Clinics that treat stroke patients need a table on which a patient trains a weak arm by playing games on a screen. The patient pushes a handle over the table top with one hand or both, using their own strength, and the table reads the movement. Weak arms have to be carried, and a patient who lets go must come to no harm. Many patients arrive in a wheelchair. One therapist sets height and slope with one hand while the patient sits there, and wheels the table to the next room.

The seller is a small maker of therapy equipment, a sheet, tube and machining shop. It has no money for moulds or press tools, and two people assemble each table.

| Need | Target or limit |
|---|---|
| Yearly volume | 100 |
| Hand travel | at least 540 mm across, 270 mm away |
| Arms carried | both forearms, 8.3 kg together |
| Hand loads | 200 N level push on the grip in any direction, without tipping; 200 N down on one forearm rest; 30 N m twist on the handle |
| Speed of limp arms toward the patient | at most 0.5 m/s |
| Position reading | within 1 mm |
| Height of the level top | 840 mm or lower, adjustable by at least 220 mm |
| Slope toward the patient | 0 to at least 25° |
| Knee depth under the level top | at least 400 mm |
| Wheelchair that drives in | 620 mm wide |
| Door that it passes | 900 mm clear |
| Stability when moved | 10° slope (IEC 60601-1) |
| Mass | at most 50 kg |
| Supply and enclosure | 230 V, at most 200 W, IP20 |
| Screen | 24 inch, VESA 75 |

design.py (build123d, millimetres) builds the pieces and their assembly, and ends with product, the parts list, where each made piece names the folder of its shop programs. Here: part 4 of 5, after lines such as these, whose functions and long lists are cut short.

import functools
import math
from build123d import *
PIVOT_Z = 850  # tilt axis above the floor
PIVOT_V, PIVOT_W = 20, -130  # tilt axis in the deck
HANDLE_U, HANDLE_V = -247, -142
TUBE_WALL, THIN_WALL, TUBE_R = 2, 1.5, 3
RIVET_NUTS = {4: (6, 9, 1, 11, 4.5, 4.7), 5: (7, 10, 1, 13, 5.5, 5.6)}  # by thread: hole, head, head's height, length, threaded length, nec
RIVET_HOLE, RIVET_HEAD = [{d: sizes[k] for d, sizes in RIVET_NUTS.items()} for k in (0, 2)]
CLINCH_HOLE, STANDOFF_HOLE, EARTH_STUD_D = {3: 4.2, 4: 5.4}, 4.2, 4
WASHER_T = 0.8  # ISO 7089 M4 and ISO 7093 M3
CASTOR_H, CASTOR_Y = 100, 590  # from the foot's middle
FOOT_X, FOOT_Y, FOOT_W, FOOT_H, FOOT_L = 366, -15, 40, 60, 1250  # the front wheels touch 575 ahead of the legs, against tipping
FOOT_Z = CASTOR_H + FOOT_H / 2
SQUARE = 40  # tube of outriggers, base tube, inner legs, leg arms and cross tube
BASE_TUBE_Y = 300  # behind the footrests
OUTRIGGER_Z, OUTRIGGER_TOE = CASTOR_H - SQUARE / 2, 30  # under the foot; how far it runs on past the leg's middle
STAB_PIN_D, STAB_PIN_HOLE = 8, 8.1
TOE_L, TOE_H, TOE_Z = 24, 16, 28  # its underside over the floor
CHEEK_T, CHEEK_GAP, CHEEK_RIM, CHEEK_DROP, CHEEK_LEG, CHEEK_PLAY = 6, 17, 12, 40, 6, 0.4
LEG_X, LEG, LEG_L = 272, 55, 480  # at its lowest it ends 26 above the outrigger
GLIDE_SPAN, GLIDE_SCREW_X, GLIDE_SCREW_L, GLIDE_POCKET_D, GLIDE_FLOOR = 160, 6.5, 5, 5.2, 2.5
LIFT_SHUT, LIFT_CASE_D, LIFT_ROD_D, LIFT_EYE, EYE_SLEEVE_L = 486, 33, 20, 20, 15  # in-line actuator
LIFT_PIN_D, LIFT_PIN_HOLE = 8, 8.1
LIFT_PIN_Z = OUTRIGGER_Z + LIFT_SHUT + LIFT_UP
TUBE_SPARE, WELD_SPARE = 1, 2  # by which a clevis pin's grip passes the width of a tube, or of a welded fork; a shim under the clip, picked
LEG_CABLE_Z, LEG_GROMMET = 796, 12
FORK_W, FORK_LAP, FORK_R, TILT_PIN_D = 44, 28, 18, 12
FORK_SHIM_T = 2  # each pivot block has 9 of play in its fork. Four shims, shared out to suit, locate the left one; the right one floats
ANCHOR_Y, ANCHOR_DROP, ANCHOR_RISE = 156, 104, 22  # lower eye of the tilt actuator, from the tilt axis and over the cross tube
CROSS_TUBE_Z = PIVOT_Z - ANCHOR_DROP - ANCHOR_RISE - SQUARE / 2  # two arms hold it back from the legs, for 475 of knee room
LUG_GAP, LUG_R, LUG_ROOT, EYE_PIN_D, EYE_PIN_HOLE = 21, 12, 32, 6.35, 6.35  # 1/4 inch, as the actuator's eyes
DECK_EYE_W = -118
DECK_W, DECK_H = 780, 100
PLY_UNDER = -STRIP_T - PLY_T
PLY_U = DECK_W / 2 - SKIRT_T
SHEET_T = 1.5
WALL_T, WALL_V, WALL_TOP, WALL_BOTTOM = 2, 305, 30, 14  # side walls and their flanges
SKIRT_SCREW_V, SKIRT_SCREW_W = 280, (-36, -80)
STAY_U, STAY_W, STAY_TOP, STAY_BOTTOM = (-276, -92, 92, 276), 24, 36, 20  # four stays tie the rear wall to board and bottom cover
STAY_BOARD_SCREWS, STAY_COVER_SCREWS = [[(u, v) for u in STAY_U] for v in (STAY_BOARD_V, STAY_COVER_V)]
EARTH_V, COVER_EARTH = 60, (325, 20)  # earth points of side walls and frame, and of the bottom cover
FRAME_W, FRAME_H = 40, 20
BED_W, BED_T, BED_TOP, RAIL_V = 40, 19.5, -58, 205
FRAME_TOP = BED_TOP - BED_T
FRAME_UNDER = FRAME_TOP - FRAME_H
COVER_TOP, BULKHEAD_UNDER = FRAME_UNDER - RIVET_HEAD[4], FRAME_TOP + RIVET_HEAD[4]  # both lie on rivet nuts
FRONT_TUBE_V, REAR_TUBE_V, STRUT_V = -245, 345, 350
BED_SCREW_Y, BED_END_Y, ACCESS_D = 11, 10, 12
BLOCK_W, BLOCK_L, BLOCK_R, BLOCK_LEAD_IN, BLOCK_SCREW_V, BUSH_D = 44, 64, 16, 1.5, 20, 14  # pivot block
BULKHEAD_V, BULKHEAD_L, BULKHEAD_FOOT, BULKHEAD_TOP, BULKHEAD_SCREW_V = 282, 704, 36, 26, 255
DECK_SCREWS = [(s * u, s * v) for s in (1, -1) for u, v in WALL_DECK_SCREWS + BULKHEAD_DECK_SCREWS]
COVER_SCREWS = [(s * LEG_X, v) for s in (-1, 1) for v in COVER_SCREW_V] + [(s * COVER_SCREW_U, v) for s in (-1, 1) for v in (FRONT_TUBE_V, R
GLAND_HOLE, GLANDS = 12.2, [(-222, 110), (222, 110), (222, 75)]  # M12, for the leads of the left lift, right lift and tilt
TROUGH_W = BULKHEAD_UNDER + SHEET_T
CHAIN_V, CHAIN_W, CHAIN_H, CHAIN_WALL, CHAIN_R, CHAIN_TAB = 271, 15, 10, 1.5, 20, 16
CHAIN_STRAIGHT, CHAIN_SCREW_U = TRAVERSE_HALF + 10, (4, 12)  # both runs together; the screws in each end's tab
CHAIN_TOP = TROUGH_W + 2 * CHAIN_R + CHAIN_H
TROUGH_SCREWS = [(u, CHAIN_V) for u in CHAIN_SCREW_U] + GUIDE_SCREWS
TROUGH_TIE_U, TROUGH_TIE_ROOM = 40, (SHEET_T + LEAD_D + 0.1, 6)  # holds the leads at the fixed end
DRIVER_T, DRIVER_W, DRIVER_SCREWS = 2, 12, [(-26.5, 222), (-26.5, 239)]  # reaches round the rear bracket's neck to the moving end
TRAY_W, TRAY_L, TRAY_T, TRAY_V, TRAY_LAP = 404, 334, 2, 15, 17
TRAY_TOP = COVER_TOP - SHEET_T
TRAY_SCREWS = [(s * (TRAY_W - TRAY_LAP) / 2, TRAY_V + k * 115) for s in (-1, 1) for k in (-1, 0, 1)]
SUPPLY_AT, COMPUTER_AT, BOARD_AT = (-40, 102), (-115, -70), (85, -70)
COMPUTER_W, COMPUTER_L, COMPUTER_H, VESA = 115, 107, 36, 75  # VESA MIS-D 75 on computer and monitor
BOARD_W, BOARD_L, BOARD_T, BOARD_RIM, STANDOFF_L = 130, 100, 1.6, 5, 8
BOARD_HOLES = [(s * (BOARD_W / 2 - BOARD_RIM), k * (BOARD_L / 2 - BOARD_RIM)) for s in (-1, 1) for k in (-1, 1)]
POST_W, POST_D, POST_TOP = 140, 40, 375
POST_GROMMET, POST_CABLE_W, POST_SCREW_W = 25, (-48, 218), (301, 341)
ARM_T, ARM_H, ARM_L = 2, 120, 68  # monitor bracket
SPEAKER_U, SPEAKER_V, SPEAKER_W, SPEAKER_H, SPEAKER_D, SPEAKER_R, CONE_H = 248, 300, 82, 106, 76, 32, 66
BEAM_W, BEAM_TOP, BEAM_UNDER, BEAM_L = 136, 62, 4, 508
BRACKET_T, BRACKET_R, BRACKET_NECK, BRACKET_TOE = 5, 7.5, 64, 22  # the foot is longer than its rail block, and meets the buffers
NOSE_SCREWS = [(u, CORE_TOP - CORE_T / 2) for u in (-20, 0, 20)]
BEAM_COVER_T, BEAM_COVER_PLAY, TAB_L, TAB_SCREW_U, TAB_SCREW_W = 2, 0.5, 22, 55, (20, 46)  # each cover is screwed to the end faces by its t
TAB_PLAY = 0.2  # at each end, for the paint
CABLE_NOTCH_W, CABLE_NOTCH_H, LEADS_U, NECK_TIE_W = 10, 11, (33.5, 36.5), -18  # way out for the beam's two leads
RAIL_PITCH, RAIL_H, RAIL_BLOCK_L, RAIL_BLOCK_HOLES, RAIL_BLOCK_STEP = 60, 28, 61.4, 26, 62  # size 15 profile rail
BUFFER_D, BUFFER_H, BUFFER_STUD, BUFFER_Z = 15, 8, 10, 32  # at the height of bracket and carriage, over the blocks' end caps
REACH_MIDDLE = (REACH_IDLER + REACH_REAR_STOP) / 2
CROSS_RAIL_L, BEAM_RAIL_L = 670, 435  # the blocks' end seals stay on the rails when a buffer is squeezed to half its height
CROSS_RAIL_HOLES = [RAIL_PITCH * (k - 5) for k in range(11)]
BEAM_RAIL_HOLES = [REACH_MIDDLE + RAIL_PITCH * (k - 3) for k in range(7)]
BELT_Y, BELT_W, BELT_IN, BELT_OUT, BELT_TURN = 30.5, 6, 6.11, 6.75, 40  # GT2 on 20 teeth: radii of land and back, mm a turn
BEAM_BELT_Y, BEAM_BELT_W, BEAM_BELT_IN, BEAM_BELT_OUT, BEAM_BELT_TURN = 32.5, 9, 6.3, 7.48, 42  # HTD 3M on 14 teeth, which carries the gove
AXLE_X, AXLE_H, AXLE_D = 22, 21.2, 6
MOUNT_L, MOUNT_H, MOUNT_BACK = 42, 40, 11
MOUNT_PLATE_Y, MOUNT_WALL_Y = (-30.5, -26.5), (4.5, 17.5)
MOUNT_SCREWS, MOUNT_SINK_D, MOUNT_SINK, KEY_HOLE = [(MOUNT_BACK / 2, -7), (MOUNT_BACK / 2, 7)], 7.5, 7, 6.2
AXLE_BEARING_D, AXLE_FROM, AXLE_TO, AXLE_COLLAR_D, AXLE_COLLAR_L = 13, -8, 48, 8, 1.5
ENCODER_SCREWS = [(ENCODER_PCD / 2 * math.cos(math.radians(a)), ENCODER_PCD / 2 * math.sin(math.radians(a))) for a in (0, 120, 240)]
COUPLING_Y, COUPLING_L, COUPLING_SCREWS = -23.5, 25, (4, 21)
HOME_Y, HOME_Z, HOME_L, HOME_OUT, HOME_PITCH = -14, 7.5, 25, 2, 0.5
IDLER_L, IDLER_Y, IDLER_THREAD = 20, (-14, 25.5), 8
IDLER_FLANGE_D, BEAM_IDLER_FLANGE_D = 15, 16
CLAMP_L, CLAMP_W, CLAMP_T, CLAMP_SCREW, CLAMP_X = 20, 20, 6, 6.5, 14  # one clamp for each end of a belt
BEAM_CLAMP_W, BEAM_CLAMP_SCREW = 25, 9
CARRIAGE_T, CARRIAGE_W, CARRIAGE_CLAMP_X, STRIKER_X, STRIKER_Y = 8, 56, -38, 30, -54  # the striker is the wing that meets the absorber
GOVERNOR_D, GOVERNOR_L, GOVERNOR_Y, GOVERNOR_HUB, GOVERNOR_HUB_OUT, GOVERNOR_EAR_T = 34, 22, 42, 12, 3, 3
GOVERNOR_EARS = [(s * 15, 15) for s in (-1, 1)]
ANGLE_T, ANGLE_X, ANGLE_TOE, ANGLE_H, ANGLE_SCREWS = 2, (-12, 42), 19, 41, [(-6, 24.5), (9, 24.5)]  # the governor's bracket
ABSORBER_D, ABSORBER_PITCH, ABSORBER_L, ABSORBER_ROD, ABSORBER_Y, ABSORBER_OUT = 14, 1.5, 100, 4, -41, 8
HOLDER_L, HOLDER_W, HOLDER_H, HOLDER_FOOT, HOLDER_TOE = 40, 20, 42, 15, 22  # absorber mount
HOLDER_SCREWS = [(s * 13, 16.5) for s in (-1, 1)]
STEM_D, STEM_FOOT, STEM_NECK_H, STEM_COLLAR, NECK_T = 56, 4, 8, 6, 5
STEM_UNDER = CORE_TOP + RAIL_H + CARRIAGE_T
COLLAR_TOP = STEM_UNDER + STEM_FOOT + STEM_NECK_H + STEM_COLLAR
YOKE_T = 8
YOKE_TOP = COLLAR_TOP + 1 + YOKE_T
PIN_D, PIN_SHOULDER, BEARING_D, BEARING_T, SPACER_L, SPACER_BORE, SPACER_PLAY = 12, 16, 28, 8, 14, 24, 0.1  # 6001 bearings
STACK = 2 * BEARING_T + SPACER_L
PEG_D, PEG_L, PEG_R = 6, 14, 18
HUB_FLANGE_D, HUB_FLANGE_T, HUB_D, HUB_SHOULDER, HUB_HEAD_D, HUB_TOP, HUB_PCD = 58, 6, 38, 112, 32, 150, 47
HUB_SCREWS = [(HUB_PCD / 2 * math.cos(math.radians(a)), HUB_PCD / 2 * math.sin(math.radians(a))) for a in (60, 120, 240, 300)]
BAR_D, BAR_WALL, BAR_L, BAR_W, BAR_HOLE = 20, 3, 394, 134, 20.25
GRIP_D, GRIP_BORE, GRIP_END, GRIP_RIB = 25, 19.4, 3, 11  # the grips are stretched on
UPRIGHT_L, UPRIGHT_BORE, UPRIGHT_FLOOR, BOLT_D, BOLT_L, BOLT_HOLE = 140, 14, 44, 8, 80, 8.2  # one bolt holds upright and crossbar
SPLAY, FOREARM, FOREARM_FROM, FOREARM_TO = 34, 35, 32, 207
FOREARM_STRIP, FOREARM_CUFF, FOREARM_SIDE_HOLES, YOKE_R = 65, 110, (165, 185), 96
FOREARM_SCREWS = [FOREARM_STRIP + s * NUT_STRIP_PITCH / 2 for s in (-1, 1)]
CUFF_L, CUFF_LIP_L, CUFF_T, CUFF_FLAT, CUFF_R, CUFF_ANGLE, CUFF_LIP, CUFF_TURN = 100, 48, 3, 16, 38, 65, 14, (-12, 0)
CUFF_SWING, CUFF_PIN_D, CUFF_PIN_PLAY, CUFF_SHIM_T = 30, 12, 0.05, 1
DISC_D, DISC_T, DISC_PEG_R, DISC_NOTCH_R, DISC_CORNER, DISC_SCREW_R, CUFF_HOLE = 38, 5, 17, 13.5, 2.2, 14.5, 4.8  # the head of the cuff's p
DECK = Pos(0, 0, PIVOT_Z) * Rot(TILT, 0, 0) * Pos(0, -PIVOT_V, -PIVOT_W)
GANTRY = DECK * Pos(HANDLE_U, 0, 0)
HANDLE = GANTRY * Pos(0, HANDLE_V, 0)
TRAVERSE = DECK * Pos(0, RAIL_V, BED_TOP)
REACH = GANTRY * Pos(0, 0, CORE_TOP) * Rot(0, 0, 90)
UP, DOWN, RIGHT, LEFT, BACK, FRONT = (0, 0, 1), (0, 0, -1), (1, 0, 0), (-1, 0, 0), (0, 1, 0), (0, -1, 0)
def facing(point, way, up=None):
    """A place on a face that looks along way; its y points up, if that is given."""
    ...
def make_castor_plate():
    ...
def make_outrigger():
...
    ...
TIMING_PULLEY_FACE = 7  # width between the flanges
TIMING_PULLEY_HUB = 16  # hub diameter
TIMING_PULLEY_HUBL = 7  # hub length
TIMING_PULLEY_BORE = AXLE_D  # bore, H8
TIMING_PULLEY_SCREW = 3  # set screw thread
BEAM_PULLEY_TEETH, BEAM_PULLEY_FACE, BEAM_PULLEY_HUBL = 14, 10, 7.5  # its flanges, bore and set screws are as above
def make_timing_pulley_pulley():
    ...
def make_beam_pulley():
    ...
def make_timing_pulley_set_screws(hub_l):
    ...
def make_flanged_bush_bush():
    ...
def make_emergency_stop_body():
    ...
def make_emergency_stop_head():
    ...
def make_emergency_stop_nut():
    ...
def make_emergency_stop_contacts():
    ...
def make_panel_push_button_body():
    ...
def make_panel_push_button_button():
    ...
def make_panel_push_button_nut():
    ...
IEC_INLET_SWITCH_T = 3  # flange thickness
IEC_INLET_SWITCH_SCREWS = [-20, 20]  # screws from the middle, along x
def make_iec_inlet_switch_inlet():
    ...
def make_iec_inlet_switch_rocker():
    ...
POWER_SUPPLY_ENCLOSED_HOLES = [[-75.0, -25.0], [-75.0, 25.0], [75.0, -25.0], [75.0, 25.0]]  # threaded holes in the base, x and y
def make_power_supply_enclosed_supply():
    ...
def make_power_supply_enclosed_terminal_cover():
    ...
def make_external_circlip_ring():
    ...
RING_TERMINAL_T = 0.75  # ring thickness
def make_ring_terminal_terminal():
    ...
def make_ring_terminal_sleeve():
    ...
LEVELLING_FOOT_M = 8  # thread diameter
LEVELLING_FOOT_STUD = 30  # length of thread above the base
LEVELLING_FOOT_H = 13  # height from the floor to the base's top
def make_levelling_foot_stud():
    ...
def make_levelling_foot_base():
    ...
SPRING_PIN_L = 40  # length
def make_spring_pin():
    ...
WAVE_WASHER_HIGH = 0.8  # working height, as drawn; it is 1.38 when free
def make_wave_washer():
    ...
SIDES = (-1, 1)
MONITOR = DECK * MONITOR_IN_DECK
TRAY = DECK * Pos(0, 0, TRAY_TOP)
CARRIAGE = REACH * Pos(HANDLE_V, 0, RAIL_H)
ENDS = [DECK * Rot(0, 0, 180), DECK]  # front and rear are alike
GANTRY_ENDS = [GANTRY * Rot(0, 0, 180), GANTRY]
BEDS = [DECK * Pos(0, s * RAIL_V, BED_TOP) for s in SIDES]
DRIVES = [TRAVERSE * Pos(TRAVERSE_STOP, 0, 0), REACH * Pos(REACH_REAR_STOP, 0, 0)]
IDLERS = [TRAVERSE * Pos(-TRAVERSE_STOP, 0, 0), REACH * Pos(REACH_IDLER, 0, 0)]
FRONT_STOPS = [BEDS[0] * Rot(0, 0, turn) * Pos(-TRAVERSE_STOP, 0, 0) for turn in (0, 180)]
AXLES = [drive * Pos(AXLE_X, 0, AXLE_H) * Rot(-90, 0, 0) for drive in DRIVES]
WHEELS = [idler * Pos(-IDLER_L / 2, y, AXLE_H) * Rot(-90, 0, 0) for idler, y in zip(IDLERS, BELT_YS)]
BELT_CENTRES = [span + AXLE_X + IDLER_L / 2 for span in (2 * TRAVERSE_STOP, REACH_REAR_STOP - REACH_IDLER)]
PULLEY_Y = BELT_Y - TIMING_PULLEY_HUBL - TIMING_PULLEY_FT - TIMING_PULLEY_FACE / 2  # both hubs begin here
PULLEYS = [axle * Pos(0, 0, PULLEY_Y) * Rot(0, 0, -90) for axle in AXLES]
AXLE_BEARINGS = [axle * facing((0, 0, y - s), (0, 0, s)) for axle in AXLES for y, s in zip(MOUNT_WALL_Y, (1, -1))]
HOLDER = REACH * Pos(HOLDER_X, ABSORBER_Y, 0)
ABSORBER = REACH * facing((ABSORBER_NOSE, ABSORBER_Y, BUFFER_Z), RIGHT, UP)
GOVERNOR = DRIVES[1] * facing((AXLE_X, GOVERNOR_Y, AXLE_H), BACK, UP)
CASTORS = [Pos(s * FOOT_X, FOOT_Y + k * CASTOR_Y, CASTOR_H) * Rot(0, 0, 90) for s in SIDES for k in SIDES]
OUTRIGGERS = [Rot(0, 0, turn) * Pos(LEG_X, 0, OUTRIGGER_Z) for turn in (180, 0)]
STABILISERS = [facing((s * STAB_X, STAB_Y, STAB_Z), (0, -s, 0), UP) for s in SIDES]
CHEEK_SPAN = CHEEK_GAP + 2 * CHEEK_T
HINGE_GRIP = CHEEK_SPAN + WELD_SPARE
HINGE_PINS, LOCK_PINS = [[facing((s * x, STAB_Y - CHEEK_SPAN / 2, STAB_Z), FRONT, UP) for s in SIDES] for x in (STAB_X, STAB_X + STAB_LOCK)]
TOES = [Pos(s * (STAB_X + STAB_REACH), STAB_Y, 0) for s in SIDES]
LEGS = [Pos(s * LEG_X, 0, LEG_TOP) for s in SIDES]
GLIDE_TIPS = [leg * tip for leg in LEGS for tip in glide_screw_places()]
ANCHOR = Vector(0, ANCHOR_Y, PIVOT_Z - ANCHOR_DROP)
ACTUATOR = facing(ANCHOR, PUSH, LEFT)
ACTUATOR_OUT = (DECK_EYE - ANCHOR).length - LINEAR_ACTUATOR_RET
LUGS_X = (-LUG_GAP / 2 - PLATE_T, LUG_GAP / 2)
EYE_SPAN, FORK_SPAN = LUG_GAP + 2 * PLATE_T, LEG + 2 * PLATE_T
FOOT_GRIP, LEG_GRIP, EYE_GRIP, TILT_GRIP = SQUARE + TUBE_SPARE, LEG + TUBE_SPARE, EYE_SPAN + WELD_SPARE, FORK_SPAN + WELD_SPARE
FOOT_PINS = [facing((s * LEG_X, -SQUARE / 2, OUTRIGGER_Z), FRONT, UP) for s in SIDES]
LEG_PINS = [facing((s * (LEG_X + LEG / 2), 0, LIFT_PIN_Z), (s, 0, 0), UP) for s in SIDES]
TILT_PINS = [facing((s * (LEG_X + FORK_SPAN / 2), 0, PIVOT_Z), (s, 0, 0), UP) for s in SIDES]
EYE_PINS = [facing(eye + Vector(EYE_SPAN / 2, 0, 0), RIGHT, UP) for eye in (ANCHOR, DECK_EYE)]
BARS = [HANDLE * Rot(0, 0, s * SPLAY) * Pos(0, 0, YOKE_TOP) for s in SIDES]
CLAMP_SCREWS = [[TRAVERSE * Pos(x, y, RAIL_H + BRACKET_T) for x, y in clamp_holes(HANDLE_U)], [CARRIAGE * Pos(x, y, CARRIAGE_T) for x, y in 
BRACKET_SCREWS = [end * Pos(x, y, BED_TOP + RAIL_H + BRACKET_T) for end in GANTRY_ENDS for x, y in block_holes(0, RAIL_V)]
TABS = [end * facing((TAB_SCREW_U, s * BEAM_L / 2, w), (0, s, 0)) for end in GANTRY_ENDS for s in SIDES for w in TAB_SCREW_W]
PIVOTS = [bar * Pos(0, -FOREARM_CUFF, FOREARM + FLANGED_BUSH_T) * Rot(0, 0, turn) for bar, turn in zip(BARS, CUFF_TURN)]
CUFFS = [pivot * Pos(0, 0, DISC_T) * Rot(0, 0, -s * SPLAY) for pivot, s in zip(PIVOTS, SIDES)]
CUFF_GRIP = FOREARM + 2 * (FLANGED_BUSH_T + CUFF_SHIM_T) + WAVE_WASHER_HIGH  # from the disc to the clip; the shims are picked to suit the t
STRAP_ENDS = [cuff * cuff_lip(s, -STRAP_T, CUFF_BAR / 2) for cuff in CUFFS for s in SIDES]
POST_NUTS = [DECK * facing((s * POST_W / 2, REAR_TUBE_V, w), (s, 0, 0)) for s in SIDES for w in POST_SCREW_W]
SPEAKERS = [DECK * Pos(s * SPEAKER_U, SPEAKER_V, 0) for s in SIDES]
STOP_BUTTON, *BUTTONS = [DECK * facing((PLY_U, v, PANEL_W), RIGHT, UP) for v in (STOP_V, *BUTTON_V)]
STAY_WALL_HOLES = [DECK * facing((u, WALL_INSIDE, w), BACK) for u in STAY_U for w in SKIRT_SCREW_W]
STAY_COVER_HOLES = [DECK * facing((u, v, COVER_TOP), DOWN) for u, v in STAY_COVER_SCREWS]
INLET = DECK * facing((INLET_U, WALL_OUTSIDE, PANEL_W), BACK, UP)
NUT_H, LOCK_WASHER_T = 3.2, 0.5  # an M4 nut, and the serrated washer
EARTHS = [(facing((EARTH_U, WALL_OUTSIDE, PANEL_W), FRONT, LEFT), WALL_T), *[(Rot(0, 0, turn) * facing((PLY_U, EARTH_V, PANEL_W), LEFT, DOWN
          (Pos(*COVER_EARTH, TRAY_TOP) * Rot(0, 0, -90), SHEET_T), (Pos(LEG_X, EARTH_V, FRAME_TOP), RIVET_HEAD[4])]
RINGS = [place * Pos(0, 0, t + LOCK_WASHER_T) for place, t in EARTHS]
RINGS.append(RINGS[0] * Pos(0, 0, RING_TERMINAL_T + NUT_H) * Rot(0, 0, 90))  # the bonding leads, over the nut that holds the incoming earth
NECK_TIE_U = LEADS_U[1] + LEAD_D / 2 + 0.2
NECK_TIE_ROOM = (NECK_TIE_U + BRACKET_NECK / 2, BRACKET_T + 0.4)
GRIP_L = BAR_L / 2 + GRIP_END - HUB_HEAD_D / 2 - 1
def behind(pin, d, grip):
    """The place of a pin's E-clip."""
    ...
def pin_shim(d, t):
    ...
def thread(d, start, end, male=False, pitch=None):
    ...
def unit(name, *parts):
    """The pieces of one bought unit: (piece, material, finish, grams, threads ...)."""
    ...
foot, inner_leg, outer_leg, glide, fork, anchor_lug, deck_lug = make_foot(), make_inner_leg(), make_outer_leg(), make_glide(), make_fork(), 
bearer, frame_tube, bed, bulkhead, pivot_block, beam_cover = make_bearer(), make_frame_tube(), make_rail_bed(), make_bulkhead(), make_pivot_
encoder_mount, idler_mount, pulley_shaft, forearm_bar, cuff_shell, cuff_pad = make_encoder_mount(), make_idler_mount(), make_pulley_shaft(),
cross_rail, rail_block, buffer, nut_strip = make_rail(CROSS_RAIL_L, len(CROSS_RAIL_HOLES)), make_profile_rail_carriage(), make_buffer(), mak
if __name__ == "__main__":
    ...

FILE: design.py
    clamp, beam_clamp = make_belt_clamp(CLAMP_W, CLAMP_SCREW, BELT_W, BELT_IN), make_belt_clamp(BEAM_CLAMP_W, BEAM_CLAMP_SCREW, BEAM_BELT_W, BEAM_BELT_IN)
    castor_head, castor_fork, castor_wheel, strut, gland = make_stem_castor_head(), make_stem_castor_fork(), make_stem_castor_wheel(), make_strut(), make_gland()
    earth_ring, earth_sleeve, large_washer, tab_screw = make_ring_terminal_terminal(), make_ring_terminal_sleeve(), ring(3.2, 9, WASHER_T), countersunk_screw(4, 10)
    button_body, button, button_nut = make_panel_push_button_body(), make_panel_push_button_button(), make_panel_push_button_nut()
    foot_plug, wood_screw, nose_screw, bush = make_plug(FOOT_W, FOOT_H, 5, 14, THIN_WALL), tapping_screw(3.5, 9.5), countersunk_screw(4, 12), make_flanged_bush_bush()
    outrigger, castor_plate, front_glide, leg_arm, wall_stay, square_plug = make_outrigger(), make_castor_plate(), make_front_glide(), make_leg_arm(), make_wall_stay(), make_plug(SQUARE, SQUARE, 4, 14)
    stabiliser, cheek, cuff_pivot, outrigger_cap = make_stabiliser(), make_cheek(), make_cuff_pivot(), make_outrigger_cap()

    assembly = Compound(children=[
        *[Pos(s * FOOT_X, FOOT_Y, FOOT_Z) * foot for s in SIDES],  # Foot
        Pos(0, BASE_TUBE_Y, FOOT_Z) * make_base_tube(),  # Base tube-1
        *[place * outrigger for place in OUTRIGGERS],  # Outrigger
        *[Pos(s * LEG_X, 0, CASTOR_H) * inner_leg for s in SIDES],  # Inner leg
        *[facing((s * FOOT_X, FOOT_Y + k * FOOT_L / 2, FOOT_Z), (0, k, 0), UP) * foot_plug for k in SIDES for s in SIDES],  # Foot plug
        *[facing((x, 0, OUTRIGGER_Z), (k, 0, 0), UP) * outrigger_cap for k in SIDES for x in (k * (FOOT_X + FOOT_W / 2), k * (OUTRIGGER_TOE - LEG_X))],  # Outrigger cap
        *[facing((s * LEG_X, ANCHOR_Y + SQUARE / 2, CROSS_TUBE_Z), BACK, UP) * square_plug for s in SIDES],  # Square plug
        *[Pos(0, 0, THIN_WALL) * Pos(place.position) * castor_plate for place in CASTORS],  # Castor plate
        *[place * castor_head for place in CASTORS],  # Castor head
        *[place * castor_fork for place in CASTORS],  # Castor fork
        *[place * castor_wheel for place in CASTORS],  # Castor wheel
        *[place * Pos(0, 0, z) * cheek for place in STABILISERS for z in (CHEEK_GAP / 2, -CHEEK_SPAN / 2)],  # Cheek
        *[place * stabiliser for place in STABILISERS],  # Stabiliser
        *[pin * clevis_pin(STAB_PIN_D, HINGE_GRIP) for pin in HINGE_PINS],  # Hinge pin
        *[pin * Pos(0, 0, -HINGE_GRIP) * pin_shim(STAB_PIN_D, WELD_SPARE) for pin in HINGE_PINS],  # Hinge shim
        *[behind(pin, STAB_PIN_D, HINGE_GRIP) * e_clip(STAB_PIN_D) for pin in HINGE_PINS],  # Hinge clip
        *[pin * make_lock_pin() for pin in LOCK_PINS],  # Lock pin
        *[pin * make_lock_pin_handle() for pin in LOCK_PINS],  # Lock pin handle
        *[toe * Pos(0, 0, LEVELLING_FOOT_H) * make_levelling_foot_stud() for toe in TOES],  # Toe stud
        *[toe * Pos(0, 0, LEVELLING_FOOT_H) * make_levelling_foot_base() for toe in TOES],  # Toe pad
        *[toe * facing((0, 0, TOE_Z), DOWN) * nut(LEVELLING_FOOT_M, 13, 4) for toe in TOES],  # Toe nut
        *[leg * glide_place(way) * glide for leg in LEGS for way in (LEFT, RIGHT, BACK)],  # Glide
        *[leg * glide_place(FRONT) * front_glide for leg in LEGS],  # Front glide
        *[tip * Pos(0, 0, GLIDE_SCREW_L) * set_screw(5, GLIDE_SCREW_L) for tip in GLIDE_TIPS],  # Glide screw
        *[Pos(s * LEG_X, 0, OUTRIGGER_Z) * Rot(0, 0, 90) * make_lift_rod() for s in SIDES],  # Lift rod
        *[Pos(s * LEG_X, 0, LIFT_PIN_Z) * make_lift_case() for s in SIDES],  # Lift case
        *[pin * clevis_pin(LIFT_PIN_D, FOOT_GRIP) for pin in FOOT_PINS],  # Foot pin
        *[pin * clevis_pin(LIFT_PIN_D, LEG_GRIP) for pin in LEG_PINS],  # Leg pin
        *[facing((s * LEG_X + k * LIFT_EYE / 2, 0, LIFT_PIN_Z), (k, 0, 0)) * ring(LIFT_PIN_D + 0.2, 14, EYE_SLEEVE_L) for s in SIDES for k in SIDES],  # Eye sleeve
        *[behind(pin, LIFT_PIN_D, grip) * e_clip(LIFT_PIN_D) for pins, grip in ((FOOT_PINS, FOOT_GRIP), (LEG_PINS, LEG_GRIP)) for pin in pins],  # Lift clip
        *[pin * Pos(0, 0, -grip) * pin_shim(LIFT_PIN_D, TUBE_SPARE) for pins, grip in ((FOOT_PINS, FOOT_GRIP), (LEG_PINS, LEG_GRIP)) for pin in pins],  # Lift shim
        *[leg * outer_leg for leg in LEGS],  # Outer leg
        *[leg * make_plug(LEG, LEG, 4, 17) for leg in LEGS],  # Leg plug
        *[facing((s * LEG_X, LEG / 2, LEG_CABLE_Z), BACK) * make_grommet(LEG_GROMMET, 8, TUBE_WALL) for s in SIDES],  # Leg grommet
        *[Pos(s * LEG_X, 0, CROSS_TUBE_Z) * leg_arm for s in SIDES],  # Leg arm
        Pos(0, ANCHOR_Y, CROSS_TUBE_Z) * make_cross_tube(),  # Cross tube-1
        *[facing((s * LEG_X + x, 0, PIVOT_Z), RIGHT, FRONT) * fork for x in (-FORK_SPAN / 2, LEG / 2) for s in SIDES],  # Fork
        *[facing(ANCHOR + Vector(x, 0, 0), RIGHT, FRONT) * anchor_lug for x in LUGS_X],  # Anchor lug
        *[pin * clevis_pin(TILT_PIN_D, TILT_GRIP) for pin in TILT_PINS],  # Tilt pin
        *[behind(pin, TILT_PIN_D, TILT_GRIP) * e_clip(TILT_PIN_D) for pin in TILT_PINS],  # Tilt clip
        *[pin * Pos(0, 0, -TILT_GRIP) * pin_shim(TILT_PIN_D, WELD_SPARE) for pin in TILT_PINS],  # Tilt shim
        *[facing((s * (LEG / 2 - k * FORK_SHIM_T) - LEG_X, 0, PIVOT_Z), (s, 0, 0)) * pin_shim(TILT_PIN_D, FORK_SHIM_T) for k in (1, 2) for s in SIDES],  # Fork shim
        ACTUATOR * make_linear_actuator_housing(),  # Tilt actuator housing-1
        ACTUATOR * make_linear_actuator_motor(),  # Tilt actuator motor-1
        ACTUATOR * Pos(0, 0, ACTUATOR_OUT) * make_linear_actuator_rod(),  # Tilt actuator rod-1
        *[pin * clevis_pin(EYE_PIN_D, EYE_GRIP) for pin in EYE_PINS],  # Eye pin
        *[behind(pin, EYE_PIN_D, EYE_GRIP) * e_clip(EYE_PIN_D) for pin in EYE_PINS],  # Eye clip
        *[pin * Pos(0, 0, -EYE_GRIP) * pin_shim(EYE_PIN_D, WELD_SPARE) for pin in EYE_PINS],  # Eye shim

        *[DECK * Pos(s * LEG_X, 0, FRAME_TOP - FRAME_H / 2) * bearer for s in SIDES],  # Bearer
        *[DECK * Pos(0, v, FRAME_TOP - FRAME_H / 2) * frame_tube for v in (FRONT_TUBE_V, REAR_TUBE_V)],  # Frame tube
        *[DECK * Pos(s * LEG_X, k * STRUT_V, FRAME_TOP) * strut for s in SIDES for k in SIDES],  # Strut
        *[DECK * facing((u, v, FRAME_UNDER), DOWN) * rivet_nut(4) for u, v in COVER_SCREWS],  # Frame nut
        *[DECK * Pos(s * LEG_X, v, FRAME_TOP) * rivet_nut(4) for s in SIDES for v in (-BULKHEAD_SCREW_V, EARTH_V, BULKHEAD_SCREW_V)],  # Frame nut
        DECK * Pos(0, REAR_TUBE_V, 0) * make_post(),  # Post-1
        *[place * rivet_nut(5) for place in POST_NUTS],  # Post nut
        DECK * Pos(0, REAR_TUBE_V, POST_TOP) * make_plug(POST_W, POST_D, 5, 17, THIN_WALL),  # Post plug-1
        *[DECK * facing((0, REAR_TUBE_V - POST_D / 2, w), FRONT) * make_grommet(POST_GROMMET, 19, THIN_WALL) for w in POST_CABLE_W],  # Post grommet
        *[DECK * facing((x, REAR_TUBE_V, DECK_EYE_W), RIGHT, BACK) * deck_lug for x in LUGS_X],  # Deck lug
        *[DECK * facing((s * LEG_X, PIVOT_V, PIVOT_W), RIGHT, BACK) * pivot_block for s in SIDES],  # Pivot block
        *[facing((s * LEG_X + k * BLOCK_W / 2, 0, PIVOT_Z), (k, 0, 0)) * bush for k in SIDES for s in SIDES],  # Pivot bush
        *[DECK * Pos(s * LEG_X, PIVOT_V + k * BLOCK_SCREW_V, FRAME_UNDER + TUBE_WALL) * cap_screw(6, 12) for s in SIDES for k in SIDES],  # Pivot screw
        *[place * bed for place in BEDS],  # Rail bed
        *[place * facing((s * LEG_X, k * BED_SCREW_Y, -BED_T - TUBE_WALL), DOWN) * cap_screw(6, 12) for place in BEDS for s in SIDES for k in SIDES],  # Bed screw
        *[place * cross_rail for place in BEDS],  # Cross rail
        REACH * Pos(REACH_MIDDLE, 0, 0) * make_rail(BEAM_RAIL_L, len(BEAM_RAIL_HOLES)),  # Beam rail-1
        *[place * Pos(x, 0, PROFILE_RAIL_HR - PROFILE_RAIL_SINK) * cap_screw(4, 16) for place in BEDS for x in CROSS_RAIL_HOLES],  # Rail screw
        *[REACH * Pos(x, 0, PROFILE_RAIL_HR - PROFILE_RAIL_SINK) * cap_screw(4, 16) for x in BEAM_RAIL_HOLES],  # Rail screw
        *[place * Pos(HANDLE_U, 0, 0) * rail_block for place in BEDS],  # Rail block
        *[REACH * Pos(HANDLE_V - s * RAIL_BLOCK_STEP / 2, 0, 0) * rail_block for s in SIDES],  # Rail block
        *[end * bulkhead for end in ENDS],  # Bulkhead
        *[end * Pos(s * LEG_X, BULKHEAD_SCREW_V, BULKHEAD_UNDER + SHEET_T) * button_screw(4, 12) for end in ENDS for s in SIDES],  # Bulkhead screw
        DECK * facing((TROUGH_TIE_U, CHAIN_V, BULKHEAD_UNDER + TROUGH_TIE_ROOM[0]), RIGHT, BACK) * make_tie(*TROUGH_TIE_ROOM),  # Trough tie-1
        DECK * make_chain_guide(),  # Chain guide-1
        DECK * make_energy_chain(),  # Energy chain-1
        GANTRY * make_chain_driver(),  # Chain driver-1
        *[DECK * facing((u, v, BULKHEAD_UNDER), DOWN) * clinch_nut(3) for u, v in TROUGH_SCREWS],  # Trough nut
        *[DECK * Pos(u, v, TROUGH_W + SHEET_T) * button_screw(3, 6) for u, v in TROUGH_SCREWS],  # Chain screw
        *[GANTRY * facing((u, CHAIN_V, CHAIN_TOP - CHAIN_WALL), DOWN) * button_screw(3, 6) for u in CHAIN_SCREW_U],  # Chain screw
        *[GANTRY * Pos(u, v, CHAIN_TOP + DRIVER_T) * button_screw(3, 6) for u, v in DRIVER_SCREWS],  # Chain screw
        DECK * Rot(0, 0, 180) * make_left_wall(),  # Left wall-1
        DECK * make_right_wall(),  # Right wall-1
        *[end * facing((PLY_U, s * RAIL_V + k * BED_END_Y, BED_TOP - BED_T / 2), RIGHT) * button_screw(5, 12) for end in ENDS for s in SIDES for k in SIDES],  # Wall screw
        DECK * make_deck(),  # Deck-1
        DECK * make_front_board(),  # Front board-1
        DECK * make_rear_board(),  # Rear board-1
        *[DECK * facing((u, v, PLY_UNDER - (WALL_T if abs(u) > BULKHEAD_L / 2 else SHEET_T)), DOWN) * wood_screw for u, v in DECK_SCREWS],  # Deck screw
        *[DECK * facing((u, v, PLY_UNDER - WALL_T), DOWN) * wood_screw for u, v in STAY_BOARD_SCREWS],  # Deck screw
        *[DECK * Pos(u, 0, 0) * wall_stay for u in STAY_U],  # Wall stay
        *[hole * facing((0, 0, -WALL_T), DOWN) * clinch_nut(4) for hole in STAY_WALL_HOLES + STAY_COVER_HOLES],  # Stay nut
        *[hole * Pos(0, 0, t) * button_screw(4, 8) for holes, t in ((STAY_WALL_HOLES, WALL_T), (STAY_COVER_HOLES, SHEET_T)) for hole in holes],  # Stay screw
        DECK * make_front_strip(),  # Front strip-1
        DECK * make_rear_strip(),  # Rear strip-1
        DECK * make_skirt(),  # Skirt-1
        DECK * make_rear_wall(),  # Rear wall-1
        *[DECK * facing((s * u, v, w), (s, 0, 0)) * button_screw(4, 8) for s in SIDES for u, v in ((DECK_W / 2, -SKIRT_SCREW_V), (PLY_U + WALL_T, SKIRT_SCREW_V)) for w in SKIRT_SCREW_W],  # Skirt screw
        DECK * make_bottom_cover(),  # Bottom cover-1
        DECK * make_safety_edge(),  # Safety edge-1
        *[DECK * facing((u, v, TRAY_TOP), DOWN) * button_screw(4, 12) for u, v in COVER_SCREWS],  # Cover screw
        *[DECK * Pos(u, v, COVER_TOP) * clinch_nut(4) for u, v in TRAY_SCREWS],  # Clinch nut
        *[end * facing((PLY_U - WALL_T, s * SKIRT_SCREW_V, w), LEFT) * clinch_nut(4) for end in ENDS for s in SIDES for w in SKIRT_SCREW_W],  # Clinch nut
        *[DECK * facing((u, v, TRAY_TOP), DOWN) * gland for u, v in GLANDS],  # Gland
        *[DECK * Pos(u, v, COVER_TOP) * nut(12, 18, 6) for u, v in GLANDS],  # Gland nut

        DECK * make_tray(),  # Tray-1
        *[TRAY * facing((u, v, -TRAY_T), DOWN) * button_screw(4, 8) for u, v in TRAY_SCREWS],  # Tray screw
        TRAY * Pos(SUPPLY_AT) * make_power_supply_enclosed_supply(),  # Power supply-1
        TRAY * Pos(SUPPLY_AT) * make_power_supply_enclosed_terminal_cover(),  # Terminal cover-1
        TRAY * Pos(COMPUTER_AT) * make_computer(),  # Computer-1
        *[TRAY * facing((u, v, -TRAY_T), DOWN) * button_screw(4, 5) for u, v in pattern(SUPPLY_AT, POWER_SUPPLY_ENCLOSED_HOLES)],  # Supply screw
        *[TRAY * facing((u, v, -TRAY_T), DOWN) * button_screw(4, 6) for u, v in pattern(COMPUTER_AT, square(VESA))],  # Computer screw
        *[TRAY * Pos(u, v, -TRAY_T) * ring(3, STANDOFF_HOLE, STANDOFF_L) for u, v in pattern(BOARD_AT, BOARD_HOLES)],  # Standoff
        TRAY * Pos(*BOARD_AT, STANDOFF_L - TRAY_T) * make_control_board(),  # Control board-1
        *[TRAY * Pos(u, v, STANDOFF_L - TRAY_T + BOARD_T) * button_screw(3, 6) for u, v in pattern(BOARD_AT, BOARD_HOLES)],  # Board screw
        INLET * make_iec_inlet_switch_inlet(),  # Mains inlet-1
        INLET * make_iec_inlet_switch_rocker(),  # Mains rocker-1
        *[INLET * Pos(x, 0, IEC_INLET_SWITCH_T) * countersunk_screw(3, 10) for x in IEC_INLET_SWITCH_SCREWS],  # Inlet screw
        *[INLET * facing((x, 0, -WALL_T), DOWN) * nut(3, 5.5, 2.4, 1.6) for x in IEC_INLET_SWITCH_SCREWS],  # Inlet nut
        *[DECK * place * ring(0, EARTH_STUD_D, 12) for place, t in EARTHS[:4]],  # Earth stud
        *[DECK * place * Pos(0, 0, t) * ring(4.3, 8, LOCK_WASHER_T) for place, t in EARTHS],  # Earth washer
        *[DECK * place * earth_ring for place in RINGS],  # Earth ring
        *[DECK * place * earth_sleeve for place in RINGS],  # Earth sleeve
        *[DECK * place * Pos(0, 0, RING_TERMINAL_T) * nut(4, 7, NUT_H) for place in RINGS[:4] + RINGS[5:]],  # Earth nut
        DECK * RINGS[4] * Pos(0, 0, RING_TERMINAL_T) * button_screw(4, 12),  # Earth screw-1
        STOP_BUTTON * make_emergency_stop_body(),  # Stop body-1
        STOP_BUTTON * make_emergency_stop_head(),  # Stop head-1
        STOP_BUTTON * make_emergency_stop_nut(),  # Stop nut-1
        STOP_BUTTON * make_emergency_stop_contacts(),  # Stop contacts-1
        *[place * button_body for place in BUTTONS],  # Button body
        *[place * button for place in BUTTONS],  # Button
        *[place * button_nut for place in BUTTONS],  # Button nut

        MONITOR * make_monitor_bracket(),  # Monitor bracket-1
        MONITOR * make_monitor_case(),  # Monitor case-1
        MONITOR * make_monitor_screen(),  # Monitor screen-1
        *[MONITOR * facing((x, ARM_T, z), BACK) * button_screw(4, 10) for x, z in square(VESA)],  # Monitor screw
        *[place * Pos(0, 0, RIVET_HEAD[5] + ARM_T) * button_screw(5, 16) for place in POST_NUTS],  # Post screw
        *[place * make_speaker_shell() for place in SPEAKERS],  # Speaker shell
        *[place * make_speaker_baffle() for place in SPEAKERS],  # Speaker baffle
        *[place * Pos(0, 0, CONE_H) * make_speaker_cone() for place in SPEAKERS],  # Speaker cone

        GANTRY_ENDS[0] * make_front_bracket(),  # Front bracket-1
        GANTRY_ENDS[1] * make_rear_bracket(),  # Rear bracket-1
        GANTRY * Pos(NECK_TIE_U, BEAM_L / 2 + BRACKET_T - NECK_TIE_ROOM[1] / 2, NECK_TIE_W) * Rot(0, 0, 180) * make_tie(*NECK_TIE_ROOM),  # Neck tie-1

        *[place * ring(4.3, 9, WASHER_T) for place in BRACKET_SCREWS],  # Bracket washer
        *[place * Pos(0, 0, WASHER_T) * button_screw(4, 10) for place in BRACKET_SCREWS],  # Bracket screw
        *[end * facing((u, BEAM_L / 2 + BRACKET_T, w), BACK) * nose_screw for end in GANTRY_ENDS for u, w in NOSE_SCREWS],  # Nose screw
        REACH * make_beam_core(),  # Beam core-1
        *[end * beam_cover for end in GANTRY_ENDS],  # Beam cover
        *[tab * facing((0, 0, -TAB_PLAY - BEAM_COVER_T), DOWN) * clinch_nut(4) for tab in TABS],  # Clinch nut
        *[tab * Pos(0, 0, BRACKET_T) * tab_screw for tab in TABS],  # Beam cover screw

        *[drive * encoder_mount for drive in DRIVES],  # Encoder mount
        *[drive * Pos(x, y, MOUNT_H - MOUNT_SINK) * cap_screw(4, 40) for drive in DRIVES for x, y in MOUNT_SCREWS],  # Mount screw
        *[axle * Pos(0, 0, MOUNT_PLATE_Y[0]) * make_encoder_body() for axle in AXLES],  # Encoder body
        *[axle * Pos(0, 0, MOUNT_PLATE_Y[0]) * make_encoder_shaft() for axle in AXLES],  # Encoder shaft
        *[axle * Pos(x, y, MOUNT_PLATE_Y[1]) * button_screw(3, 10) for axle in AXLES for x, y in ENCODER_SCREWS],  # Encoder screw
        *[axle * Pos(0, 0, COUPLING_Y) * make_coupling() for axle in AXLES],  # Coupling
        *[axle * facing((0, -AXLE_D / 2 - 6, COUPLING_Y + z), FRONT) * set_screw(4, 6) for axle in AXLES for z in COUPLING_SCREWS],  # Coupling screw
        *[axle * pulley_shaft for axle in AXLES],  # Pulley shaft
        *[place * bearing_ring(AXLE_D, AXLE_BEARING_D, 5, True, 15) for place in AXLE_BEARINGS],  # Axle bearing outer
        *[place * bearing_ring(AXLE_D, AXLE_BEARING_D, 5, False) for place in AXLE_BEARINGS],  # Axle bearing inner
        *[axle * Pos(0, 0, MOUNT_WALL_Y[0] + 4) * ring(AXLE_D + 0.1, AXLE_COLLAR_D, 5) for axle in AXLES],  # Axle sleeve
        *[axle * Pos(0, 0, PULLEY_Y - 0.5) * ring(AXLE_D + 0.1, AXLE_COLLAR_D, 0.5) for axle in AXLES],  # Shim
        PULLEYS[0] * make_timing_pulley_pulley(),  # Pulley-1
        PULLEYS[0] * make_timing_pulley_set_screws(TIMING_PULLEY_HUBL),  # Pulley screws-1
        PULLEYS[1] * make_beam_pulley(),  # Beam pulley-1
        PULLEYS[1] * make_timing_pulley_set_screws(BEAM_PULLEY_HUBL),  # Beam pulley screws-1
        *[drive * facing((-HOME_OUT, HOME_Y, HOME_Z), LEFT) * make_home_switch() for drive in DRIVES],  # Home switch
        *[drive * facing((MOUNT_BACK, HOME_Y, HOME_Z), RIGHT, UP) * nut(5, 8, 2.7) for drive in DRIVES],  # Home nut
        *[end * facing((0, 0, BUFFER_Z), way) * buffer for ends, way in ((DRIVES, LEFT), (IDLERS[:1] + FRONT_STOPS, RIGHT)) for end in ends],  # Buffer
        *[end * idler_mount for end in IDLERS + FRONT_STOPS],  # Idler mount
        *[end * Pos(-x, y, MOUNT_H - MOUNT_SINK) * cap_screw(4, 40) for end in IDLERS + FRONT_STOPS for x, y in MOUNT_SCREWS],  # Stop screw
        WHEELS[0] * make_idler_wheel(TIMING_PULLEY_FACE, BELT_IN, IDLER_FLANGE_D),  # Idler wheel-1
        WHEELS[0] * make_idler_sleeve(BELT_Y),  # Idler sleeve-1
        WHEELS[0] * Pos(0, 0, BELT_Y - IDLER_Y[1]) * button_screw(5, 16),  # Idler screw-1
        WHEELS[1] * make_idler_wheel(BEAM_PULLEY_FACE, BEAM_BELT_IN, BEAM_IDLER_FLANGE_D),  # Beam idler wheel-1
        WHEELS[1] * make_idler_sleeve(BEAM_BELT_Y),  # Beam idler sleeve-1
        WHEELS[1] * Pos(0, 0, BEAM_BELT_Y - IDLER_Y[1]) * button_screw(5, 20),  # Beam idler screw-1
        AXLES[0] * Pos(0, 0, BELT_Y) * make_belt(BELT_CENTRES[0], BELT_W, BELT_IN, BELT_OUT),  # Cross belt-1
        AXLES[1] * Pos(0, 0, BEAM_BELT_Y) * make_belt(BELT_CENTRES[1], BEAM_BELT_W, BEAM_BELT_IN, BEAM_BELT_OUT),  # Beam belt-1
        *[TRAVERSE * Pos(HANDLE_U + s * CLAMP_X, BELT_Y, RAIL_H) * clamp for s in SIDES],  # Belt clamp
        *[CARRIAGE * Pos(CARRIAGE_CLAMP_X + s * CLAMP_X, BEAM_BELT_Y, 0) * beam_clamp for s in SIDES],  # Beam belt clamp
        *[place * large_washer for place in CLAMP_SCREWS[0] + CLAMP_SCREWS[1] + STRAP_ENDS],  # Large washer
        *[place * Pos(0, 0, WASHER_T) * button_screw(3, 10) for place in CLAMP_SCREWS[0]],  # Cross clamp screw
        *[place * Pos(0, 0, WASHER_T) * button_screw(3, 12) for place in CLAMP_SCREWS[1]],  # Beam clamp screw
        DRIVES[1] * make_governor_bracket(),  # Governor bracket-1
        *[DRIVES[1] * Pos(x, y, ANGLE_T) * button_screw(4, 8) for x, y in ANGLE_SCREWS],  # Governor bracket screw
        GOVERNOR * make_governor_case(),  # Governor case-1
        GOVERNOR * make_governor_rotor(),  # Governor rotor-1
        *[GOVERNOR * Pos(x, y, GOVERNOR_EAR_T) * button_screw(3, 6) for x, y in GOVERNOR_EARS],  # Governor screw
        HOLDER * make_absorber_mount(),  # Absorber mount-1
        *[HOLDER * Pos(x, y, HOLDER_FOOT) * cap_screw(5, 25) for x, y in HOLDER_SCREWS],  # Absorber screw
        ABSORBER * make_absorber_body(),  # Absorber body-1
        ABSORBER * make_absorber_rod(),  # Absorber rod-1
        ABSORBER * facing((0, 0, -ABSORBER_OUT - HOLDER_L), DOWN, RIGHT) * nut(ABSORBER_D, 21, 7),  # Absorber nut-1

        CARRIAGE * make_carriage(),  # Carriage-1
        *[CARRIAGE * Pos(x, y, CARRIAGE_T) * button_screw(4, 12) for x, y in carriage_holes(True)],  # Carriage screw
        HANDLE * make_stem(),  # Stem-1
        *[HANDLE * Pos(u, v, STEM_UNDER + STEM_FOOT) * button_screw(4, 16) for v, u in carriage_holes(False)],  # Stem screw
        HANDLE * Pos(PEG_R, 0, COLLAR_TOP - STEM_COLLAR) * ring(0, PEG_D, PEG_L),  # Peg-1
        *[HANDLE * Pos(0, 0, YOKE_TOP + z) * bearing_ring(PIN_D, BEARING_D, BEARING_T, False) for z in (0, STACK - BEARING_T)],  # Swivel bearing inner
        *[HANDLE * Pos(0, 0, YOKE_TOP + z) * bearing_ring(PIN_D, BEARING_D, BEARING_T, True) for z in (0, STACK - BEARING_T)],  # Swivel bearing outer
        HANDLE * Pos(0, 0, YOKE_TOP + BEARING_T) * make_outer_spacer(),  # Outer spacer-1
        HANDLE * Pos(0, 0, YOKE_TOP + BEARING_T) * make_inner_spacer(),  # Inner spacer-1
        HANDLE * Pos(0, 0, YOKE_TOP + STACK + 0.05) * make_external_circlip_ring(),  # Circlip-1
        HANDLE * make_yoke(),  # Yoke-1
        HANDLE * make_hub(),  # Hub-1
        *[HANDLE * Pos(x, y, YOKE_TOP + HUB_FLANGE_T) * button_screw(4, 12) for x, y in HUB_SCREWS],  # Hub screw
        HANDLE * Pos(0, 0, BAR_W) * make_crossbar(),  # Crossbar-1
        HANDLE * facing((0, BAR_D / 2 + 6, BAR_W), BACK) * set_screw(4, 6),  # Crossbar screw-1
        HANDLE * Pos(0, 0, HUB_TOP) * make_upright(),  # Upright-1
        HANDLE * Pos(0, 0, HUB_TOP + UPRIGHT_FLOOR) * cap_screw(BOLT_D, BOLT_L),  # Upright bolt-1
        *[HANDLE * facing((s * (HUB_HEAD_D / 2 + 1), 0, BAR_W), (s, 0, 0)) * make_grip(GRIP_L) for s in SIDES],  # Side grip
        HANDLE * Pos(0, 0, HUB_TOP + GRIP_END) * make_grip(UPRIGHT_L),  # Upright grip-1
        *[bar * forearm_bar for bar in BARS],  # Forearm bar
        *[bar * facing((0, -r, -YOKE_T), DOWN) * button_screw(5, 16) for bar in BARS for r in FOREARM_SCREWS],  # Forearm screw
        *[bar * Pos(0, -FOREARM_STRIP, TUBE_WALL) * nut_strip for bar in BARS],  # Nut strip
        *[bar * facing((0, -FOREARM_TO, FOREARM / 2), FRONT, UP) * make_plug(FOREARM, FOREARM, 3, 14) for bar in BARS],  # Forearm plug
        *[cuff * cuff_shell for cuff in CUFFS],  # Cuff shell
        *[cuff * cuff_pad for cuff in CUFFS],  # Cuff pad
        *[cuff * make_cuff_strap() for cuff in CUFFS],  # Cuff strap
        *[cuff * make_hook_strap() for cuff in CUFFS],  # Hook strap
        *[end * Pos(0, 0, WASHER_T) * button_screw(3, 6) for end in STRAP_ENDS],  # Strap screw
        *[pivot * cuff_pivot for pivot in PIVOTS],  # Cuff pivot
        *[cuff * Pos(0, y, CUFF_T) * countersunk_screw(4, 8) for cuff in CUFFS for y in (0, DISC_SCREW_R)],  # Cuff screw
        *[bar * facing((0, -FOREARM_CUFF, z), way) * bush for z, way in ((FOREARM, UP), (0, DOWN)) for bar in BARS],  # Cuff bush
        *[bar * Pos(0, -FOREARM_CUFF - DISC_PEG_R, SPRING_PIN_L) * Rot(0, 0, 90) * make_spring_pin() for bar in BARS],  # Cuff peg
        *[pivot * Pos(0, 0, z - CUFF_GRIP) * pin_shim(CUFF_PIN_D, CUFF_SHIM_T) for z in (CUFF_SHIM_T + WAVE_WASHER_HIGH, 0) for pivot in PIVOTS],  # Cuff shim
        *[pivot * Pos(0, 0, CUFF_SHIM_T - CUFF_GRIP) * make_wave_washer() for pivot in PIVOTS],  # Cuff spring
        *[pivot * Pos(0, 0, -CUFF_GRIP - E_CLIP[CUFF_PIN_D][2]) * e_clip(CUFF_PIN_D) for pivot in PIVOTS],  # Cuff clip
    ])

    STAINLESS, STEEL, ALUMINIUM, SHEET_ALUMINIUM = "stainless steel 304", "mild steel S235", "aluminium 6061-T6", "aluminium 5052-H32"
    BLACK = "#141414 paint"
    made = {  # piece: material, finish
        **dict.fromkeys(["Foot", "Castor plate", "Base tube", "Outrigger", "Inner leg", "Outer leg", "Leg arm", "Cross tube", "Fork", "Anchor lug", "Chain driver", "Yoke", "Forearm bar", "Nut strip",
                         "Cheek", "Governor bracket", "Outrigger cap"], (STAINLESS, "stainless steel")),
        **dict.fromkeys(["Bearer", "Frame tube", "Strut", "Post", "Deck lug"], (STEEL, BLACK)),
        **dict.fromkeys(["Left wall", "Right wall", "Rear wall", "Bottom cover", "Bulkhead", "Front bracket", "Rear bracket", "Beam cover", "Cuff shell", "Monitor bracket"], (SHEET_ALUMINIUM, BLACK)),
        **dict.fromkeys(["Tray", "Wall stay", "Chain guide"], (SHEET_ALUMINIUM, "aluminium")),
        **dict.fromkeys(["Pivot block", "Rail bed", "Beam core", "Encoder mount", "Idler mount", "Absorber mount", "Carriage", "Outer spacer", "Inner spacer", "Crossbar", "Upright"], (ALUMINIUM, "aluminium")),
        **dict.fromkeys(["Glide", "Front glide"], ("acetal (POM)", "black plastic")),
        **dict.fromkeys(["Front strip", "Rear strip"], ("acrylic", "#f5823a plastic")),
        **dict.fromkeys(["Deck", "Front board", "Rear board"], ("plywood", BLACK)),
        **dict.fromkeys(["Pulley shaft", "Cuff pivot"], ("stainless steel 303", "stainless steel")),
        "Stabiliser": (ALUMINIUM, "aluminium"), "Hub": (ALUMINIUM, BLACK), "Skirt": ("ABS", "#141414 plastic"),
        "Stem": ("alloy steel 42CrMo4", "blackened steel"), "Cuff pad": ("foam", "#2b2828 rubber"), "Control board": ("FR4", "green"),
    }
    standard = {  # on gantry, handle and glides, every screw and buffer goes in with medium threadlocker
        "ISO7380 M3x6": ["Board screw", "Strap screw", "Chain screw", "Governor screw"], "ISO7380 M3x10": ["Encoder screw", "Cross clamp screw"], "ISO7380 M3x12": ["Beam clamp screw"],
        "ISO7380 M4x5": ["Supply screw"], "ISO7380 M4x6": ["Computer screw"], "ISO7380 M4x8": ["Skirt screw", "Tray screw", "Stay screw", "Governor bracket screw"],
        "ISO7380 M4x10": ["Monitor screw", "Bracket screw"], "ISO7380 M4x12": ["Carriage screw", "Hub screw", "Cover screw", "Bulkhead screw", "Earth screw"], "ISO7380 M4x16": ["Stem screw"],
        "ISO7380 M5x12": ["Wall screw"], "ISO7380 M5x16": ["Idler screw", "Post screw", "Forearm screw"], "ISO7380 M5x20": ["Beam idler screw"],
        "ISO10642 M4x10": ["Beam cover screw"], "ISO10642 M4x12": ["Nose screw"],
        "ISO4762 M4x16": ["Rail screw"], "ISO4762 M4x40": ["Mount screw", "Stop screw"], "ISO4762 M5x25": ["Absorber screw"], "ISO4762 M6x12": ["Pivot screw", "Bed screw"], "ISO4762 M8x80": ["Upright bolt"],
        "ISO4026 M4x6": ["Coupling screw", "Crossbar screw"], "TAPPING 3.5x9.5": ["Deck screw"], "ISO4032 M4": ["Earth nut"], "ISO4035 M5x0.5": ["Home nut"], "ISO4035 M8": ["Toe nut"],
        "ISO4026 M5x5": ["Glide screw"], "ISO10642 M3x10": ["Inlet screw"], "ISO10511 M3": ["Inlet nut"], "ISO4035 M14x1.5": ["Absorber nut"],
        "ISO7089 M4": ["Bracket washer"], "GLAND M12": ["Gland"], "ISO4035 M12x1.5": ["Gland nut"],
        "CLINCH M3": ["Trough nut"], "CLINCH M4": ["Clinch nut", "Stay nut"], "STANDOFF M3x8": ["Standoff"], "STUD M4x12": ["Earth stud"], "ISO10642 M4x8": ["Cuff screw"],
        "DIN6799 5": ["Eye clip"], "DIN6799 6": ["Lift clip", "Hinge clip"], "DIN6799 9": ["Tilt clip", "Cuff clip"], "BEARING 6001": ["Swivel bearing inner", "Swivel bearing outer"],
    }

    def rivet_thread(d):
        hole, head, high, length, threaded, neck = RIVET_NUTS[d]
        return thread(d, (0, 0, high - length + threaded), (0, 0, high - length))

    def hub_threads(hub_l, male=False):
        inside, outside = TIMING_PULLEY_BORE / 2, TIMING_PULLEY_HUB / 2
        return [thread(TIMING_PULLEY_SCREW, (x * inside, y * inside, hub_l / 2), (x * outside, y * outside, hub_l / 2), male) for x, y in ((1, 0), (0, 1))]

    pieces = {
        **{piece: {"folder": piece.lower().replace(" ", "_"), "material": material, "finish": finish} for piece, (material, finish) in made.items()},
        **{piece: {"bought": size} for size, uses in standard.items() for piece in uses},
        **unit("swivel castor, stem or bolt hole 75 x 25, M10 x 25, brake, 60 kg", ("Castor head", "zinc steel", "zinc steel", 63, thread(10, (0, 0, 0), (0, 0, 25), True)),
               ("Castor fork", "zinc steel", "zinc steel", 156), ("Castor wheel", "rubber", "grey", 101)),
        **unit("blind rivet nut M4, flat head, sheet 0.5-3, steel", ("Frame nut", "zinc steel", "zinc steel", 1.5, rivet_thread(4))),
        **unit("blind rivet nut M5, flat head, sheet 0.5-3, steel", ("Post nut", "zinc steel", "zinc steel", 2.1, rivet_thread(5))),
        **unit("large or penny washer ISO7093 M3, 9 x 0.8, zinc steel", ("Large washer", "zinc steel", "blackened steel", 0.4)),
        **unit("hardened dowel pin 6 m6 x 14, steel, ISO 8734", ("Peg", "bearing steel", "ground steel", 3.1)),
        **unit("cable tie 2.5 x 100, nylon, 80 N", ("Trough tie", "pa66", "black plastic", 0.3)),
        **unit("cable tie 2.5 x 200, nylon, 80 N", ("Neck tie", "pa66", "black plastic", 0.3)),
        **unit("tube end plug 60 x 40", ("Foot plug", "polyethylene", "black plastic", 14)),
        **unit("tube end plug 40 x 40", ("Square plug", "polyethylene", "black plastic", 9)),
        **unit("tube end plug 55 x 55", ("Leg plug", "polyethylene", "black plastic", 16)),
        **unit("tube end plug 140 x 40", ("Post plug", "polyethylene", "black plastic", 36)),
        **unit("tube end plug 35 x 35, chromed", ("Forearm plug", "ABS", "chrome", 6)),
        **unit("in-line electric linear actuator 24 V 2 A, 750 N, 12 mm/s, stroke 250, self-locking, Hall sensor and end switches",
               ("Lift case", "aluminium and steel", "aluminium", 850), ("Lift rod", "stainless steel", "chrome", 300)),
        **unit("electric linear actuator 24 V, 1500 N, 6 mm/s, stroke 100", ("Tilt actuator housing", "aluminium and zinc", "aluminium", 450),
               ("Tilt actuator motor", "steel", "black paint", 273), ("Tilt actuator rod", "stainless steel", "chrome", 277)),
        **unit("levelling foot, fixed base M8 x 30, base 30, 100 kg", ("Toe pad", "pa6", "black plastic", 3.7),
               ("Toe stud", "zinc steel", "zinc steel", 13.6, thread(LEVELLING_FOOT_M, (0, 0, 0), (0, 0, LEVELLING_FOOT_STUD), True))),
        **unit("quick-release pin 8, grip 30, stainless, with locking balls and push-button T handle", ("Lock pin", STAINLESS, "stainless steel", 20), ("Lock pin handle", "pa6", "black plastic", 9.3)),
        **unit("grooved clevis pin 8, grip 31, hardened stainless 420", ("Hinge pin", "stainless steel", "stainless steel", 17)),
        **unit("grooved clevis pin 8, grip 41, hardened stainless 420", ("Foot pin", "stainless steel", "stainless steel", 21)),
        **unit("grooved clevis pin 8, grip 56, hardened stainless 420", ("Leg pin", "stainless steel", "stainless steel", 26)),
        **unit("grooved clevis pin 12, grip 67, hardened stainless 420", ("Tilt pin", "stainless steel", "stainless steel", 64)),
        **unit("grooved clevis pin 6.35, grip 33, hardened steel, zinc-plated", ("Eye pin", "zinc steel", "zinc steel", 11)),
        **unit("shim ring 8 x 14 x 1", ("Lift shim", "stainless steel", "stainless steel", 0.8)),
        **unit("shim ring 8 x 14 x 2", ("Hinge shim", "stainless steel", "stainless steel", 1.6)),
        **unit("shim ring 12 x 18 x 1", ("Cuff shim", "stainless steel", "stainless steel", 1.1)),
        **unit("shim ring 12 x 18 x 2", ("Tilt shim", "stainless steel", "stainless steel", 2.2)),
        **unit("shim ring 12 x 18 x 2", ("Fork shim", "stainless steel", "stainless steel", 2.2)),
        **unit("shim ring 6.35 x 12 x 2", ("Eye shim", "stainless steel", "stainless steel", 1.3)),
        **unit("flanged plain bush 12 x 14 x 12, flange 20, plastic", ("Pivot bush", "filled pa6 with solid lubricant", "dark grey plastic", 1)),
        **unit("flanged plain bush 12 x 14 x 12, flange 20, plastic", ("Cuff bush", "filled pa6 with solid lubricant", "dark grey plastic", 1)),
        **unit("slotted spring pin ISO 8752 6 x 40, heavy duty, 26.04 kN", ("Cuff peg", "spring steel", "oiled spring steel", 5.3)),
        **unit("wave spring washer 12 x 18 x 0.2, for 12 mm shaft, 25 N", ("Cuff spring", "spring steel", "bright steel", 0.2)),
        **unit("rubber grommet for a 12 mm hole, 12 x 8, 2 mm panel", ("Leg grommet", "rubber", "black rubber", 1)),
        **unit("rubber grommet for a 25 mm hole, 25 x 19, 1.5 mm panel", ("Post grommet", "rubber", "black rubber", 2.6)),
        **unit("profile rail 15, 670 long", ("Cross rail", "bearing steel", "ground steel", 970)),
        **unit("profile rail 15, 435 long", ("Beam rail", "bearing steel", "blackened steel", 627)),
        **unit("ball carriage for profile rail 15, standard, 11.4 kN",
               ("Rail block", "bearing steel", "ground steel", 180, *[thread(4, (x, y, RAIL_H), (x, y, RAIL_H - PROFILE_RAIL_DEEP)) for x, y in block_holes()])),
        **unit("optical incremental encoder 38, 6 mm shaft, 1024 lines, 5 V", ("Encoder shaft", "stainless steel", "stainless steel", 10),
               ("Encoder body", "aluminium", "black paint", 85, *[thread(3, (x, y, 0), (x, y, -7)) for x, y in ENCODER_SCREWS])),
        **unit("flexible beam coupling 19 x 25, bores 6", ("Coupling", "aluminium", "aluminium", 15, *[thread(4, (0, -AXLE_D / 2, z), (0, -9.5, z)) for z in COUPLING_SCREWS])),
        **unit("flanged ball bearing F686ZZ, 6 x 13 x 5", ("Axle bearing outer", "bearing steel", "ground steel", 2.2), ("Axle bearing inner", "bearing steel", "ground steel", 0.8)),
        **unit("spacer sleeve 6 x 8 x 5", ("Axle sleeve", "steel", "steel", 0.8)),
        **unit("nylon spacer 8.2 x 14 x 15", ("Eye sleeve", "pa6", "white plastic", 1.8)),
        **unit("shim ring 6 x 8 x 0.5", ("Shim", "steel", "steel", 0.1)),
        **unit("timing pulley GT2, 20 teeth, 6 mm belt, bore 6",
               ("Pulley", "aluminium 6061", "aluminium", 5.4, *hub_threads(TIMING_PULLEY_HUBL)), ("Pulley screws", "steel 45H", "black steel", 0.4, *hub_threads(TIMING_PULLEY_HUBL, True))),
        **unit("timing pulley HTD 3M, 14 teeth, 9 mm belt, bore 6",
               ("Beam pulley", "aluminium 6061", "aluminium", 6.2, *hub_threads(BEAM_PULLEY_HUBL)), ("Beam pulley screws", "steel 45H", "black steel", 0.4, *hub_threads(BEAM_PULLEY_HUBL, True))),
        **unit("idler pulley GT2, size of 20 teeth, on ball bearings, bore 5", ("Idler wheel", "aluminium", "aluminium", 3), ("Idler sleeve", "bearing steel", "ground steel", 2)),
        **unit("toothed idler pulley HTD 3M, 14 teeth, 9 mm belt, on ball bearings, bore 5", ("Beam idler wheel", "aluminium", "aluminium", 4), ("Beam idler sleeve", "bearing steel", "ground steel", 3)),
        **unit("timing belt round-tooth 2 mm, 6 wide, open, 1455 long", ("Cross belt", "rubber", "black rubber", 11)),
        **unit("timing belt round-tooth 3 mm (HTD 3M), 9 wide, open, 981 long", ("Beam belt", "rubber", "black rubber", 22)),
        **unit("toothed clamp for GT2 belt, 6 wide", ("Belt clamp", "aluminium", "aluminium", 6, *[thread(3, (0, s * CLAMP_SCREW, 0), (0, s * CLAMP_SCREW, -CLAMP_T)) for s in SIDES])),
        **unit("toothed clamp for HTD 3M belt, 9 wide",
               ("Beam belt clamp", "aluminium", "aluminium", 8, *[thread(3, (0, s * BEAM_CLAMP_SCREW, 0), (0, s * BEAM_CLAMP_SCREW, -CLAMP_T)) for s in SIDES])),
        **unit("rubber buffer 15 x 8, one stud M4 x 10", ("Buffer", "rubber on steel", "black rubber", 4, thread(4, (0, 0, 0), (0, 0, -BUFFER_STUD), True))),
        **unit("self-compensating hydraulic shock absorber M14 x 1.5, stroke 25, 28 J, with built-in stop and 15 N return spring", ("Absorber rod", "steel", "chrome", 6),
               ("Absorber body", "steel", "blackened steel", 90, thread(ABSORBER_D, (0, 0, 0), (0, 0, -ABSORBER_L), True, ABSORBER_PITCH))),
        **unit("one-way centrifugal speed governor 34 x 22, geared, 6 mm D bore, free to 450 rpm, brakes 0.37 N m at 600 rpm, slips at 0.45 N m",
               ("Governor case", "zinc and steel", "zinc steel", 70), ("Governor rotor", "steel", "steel", 15)),
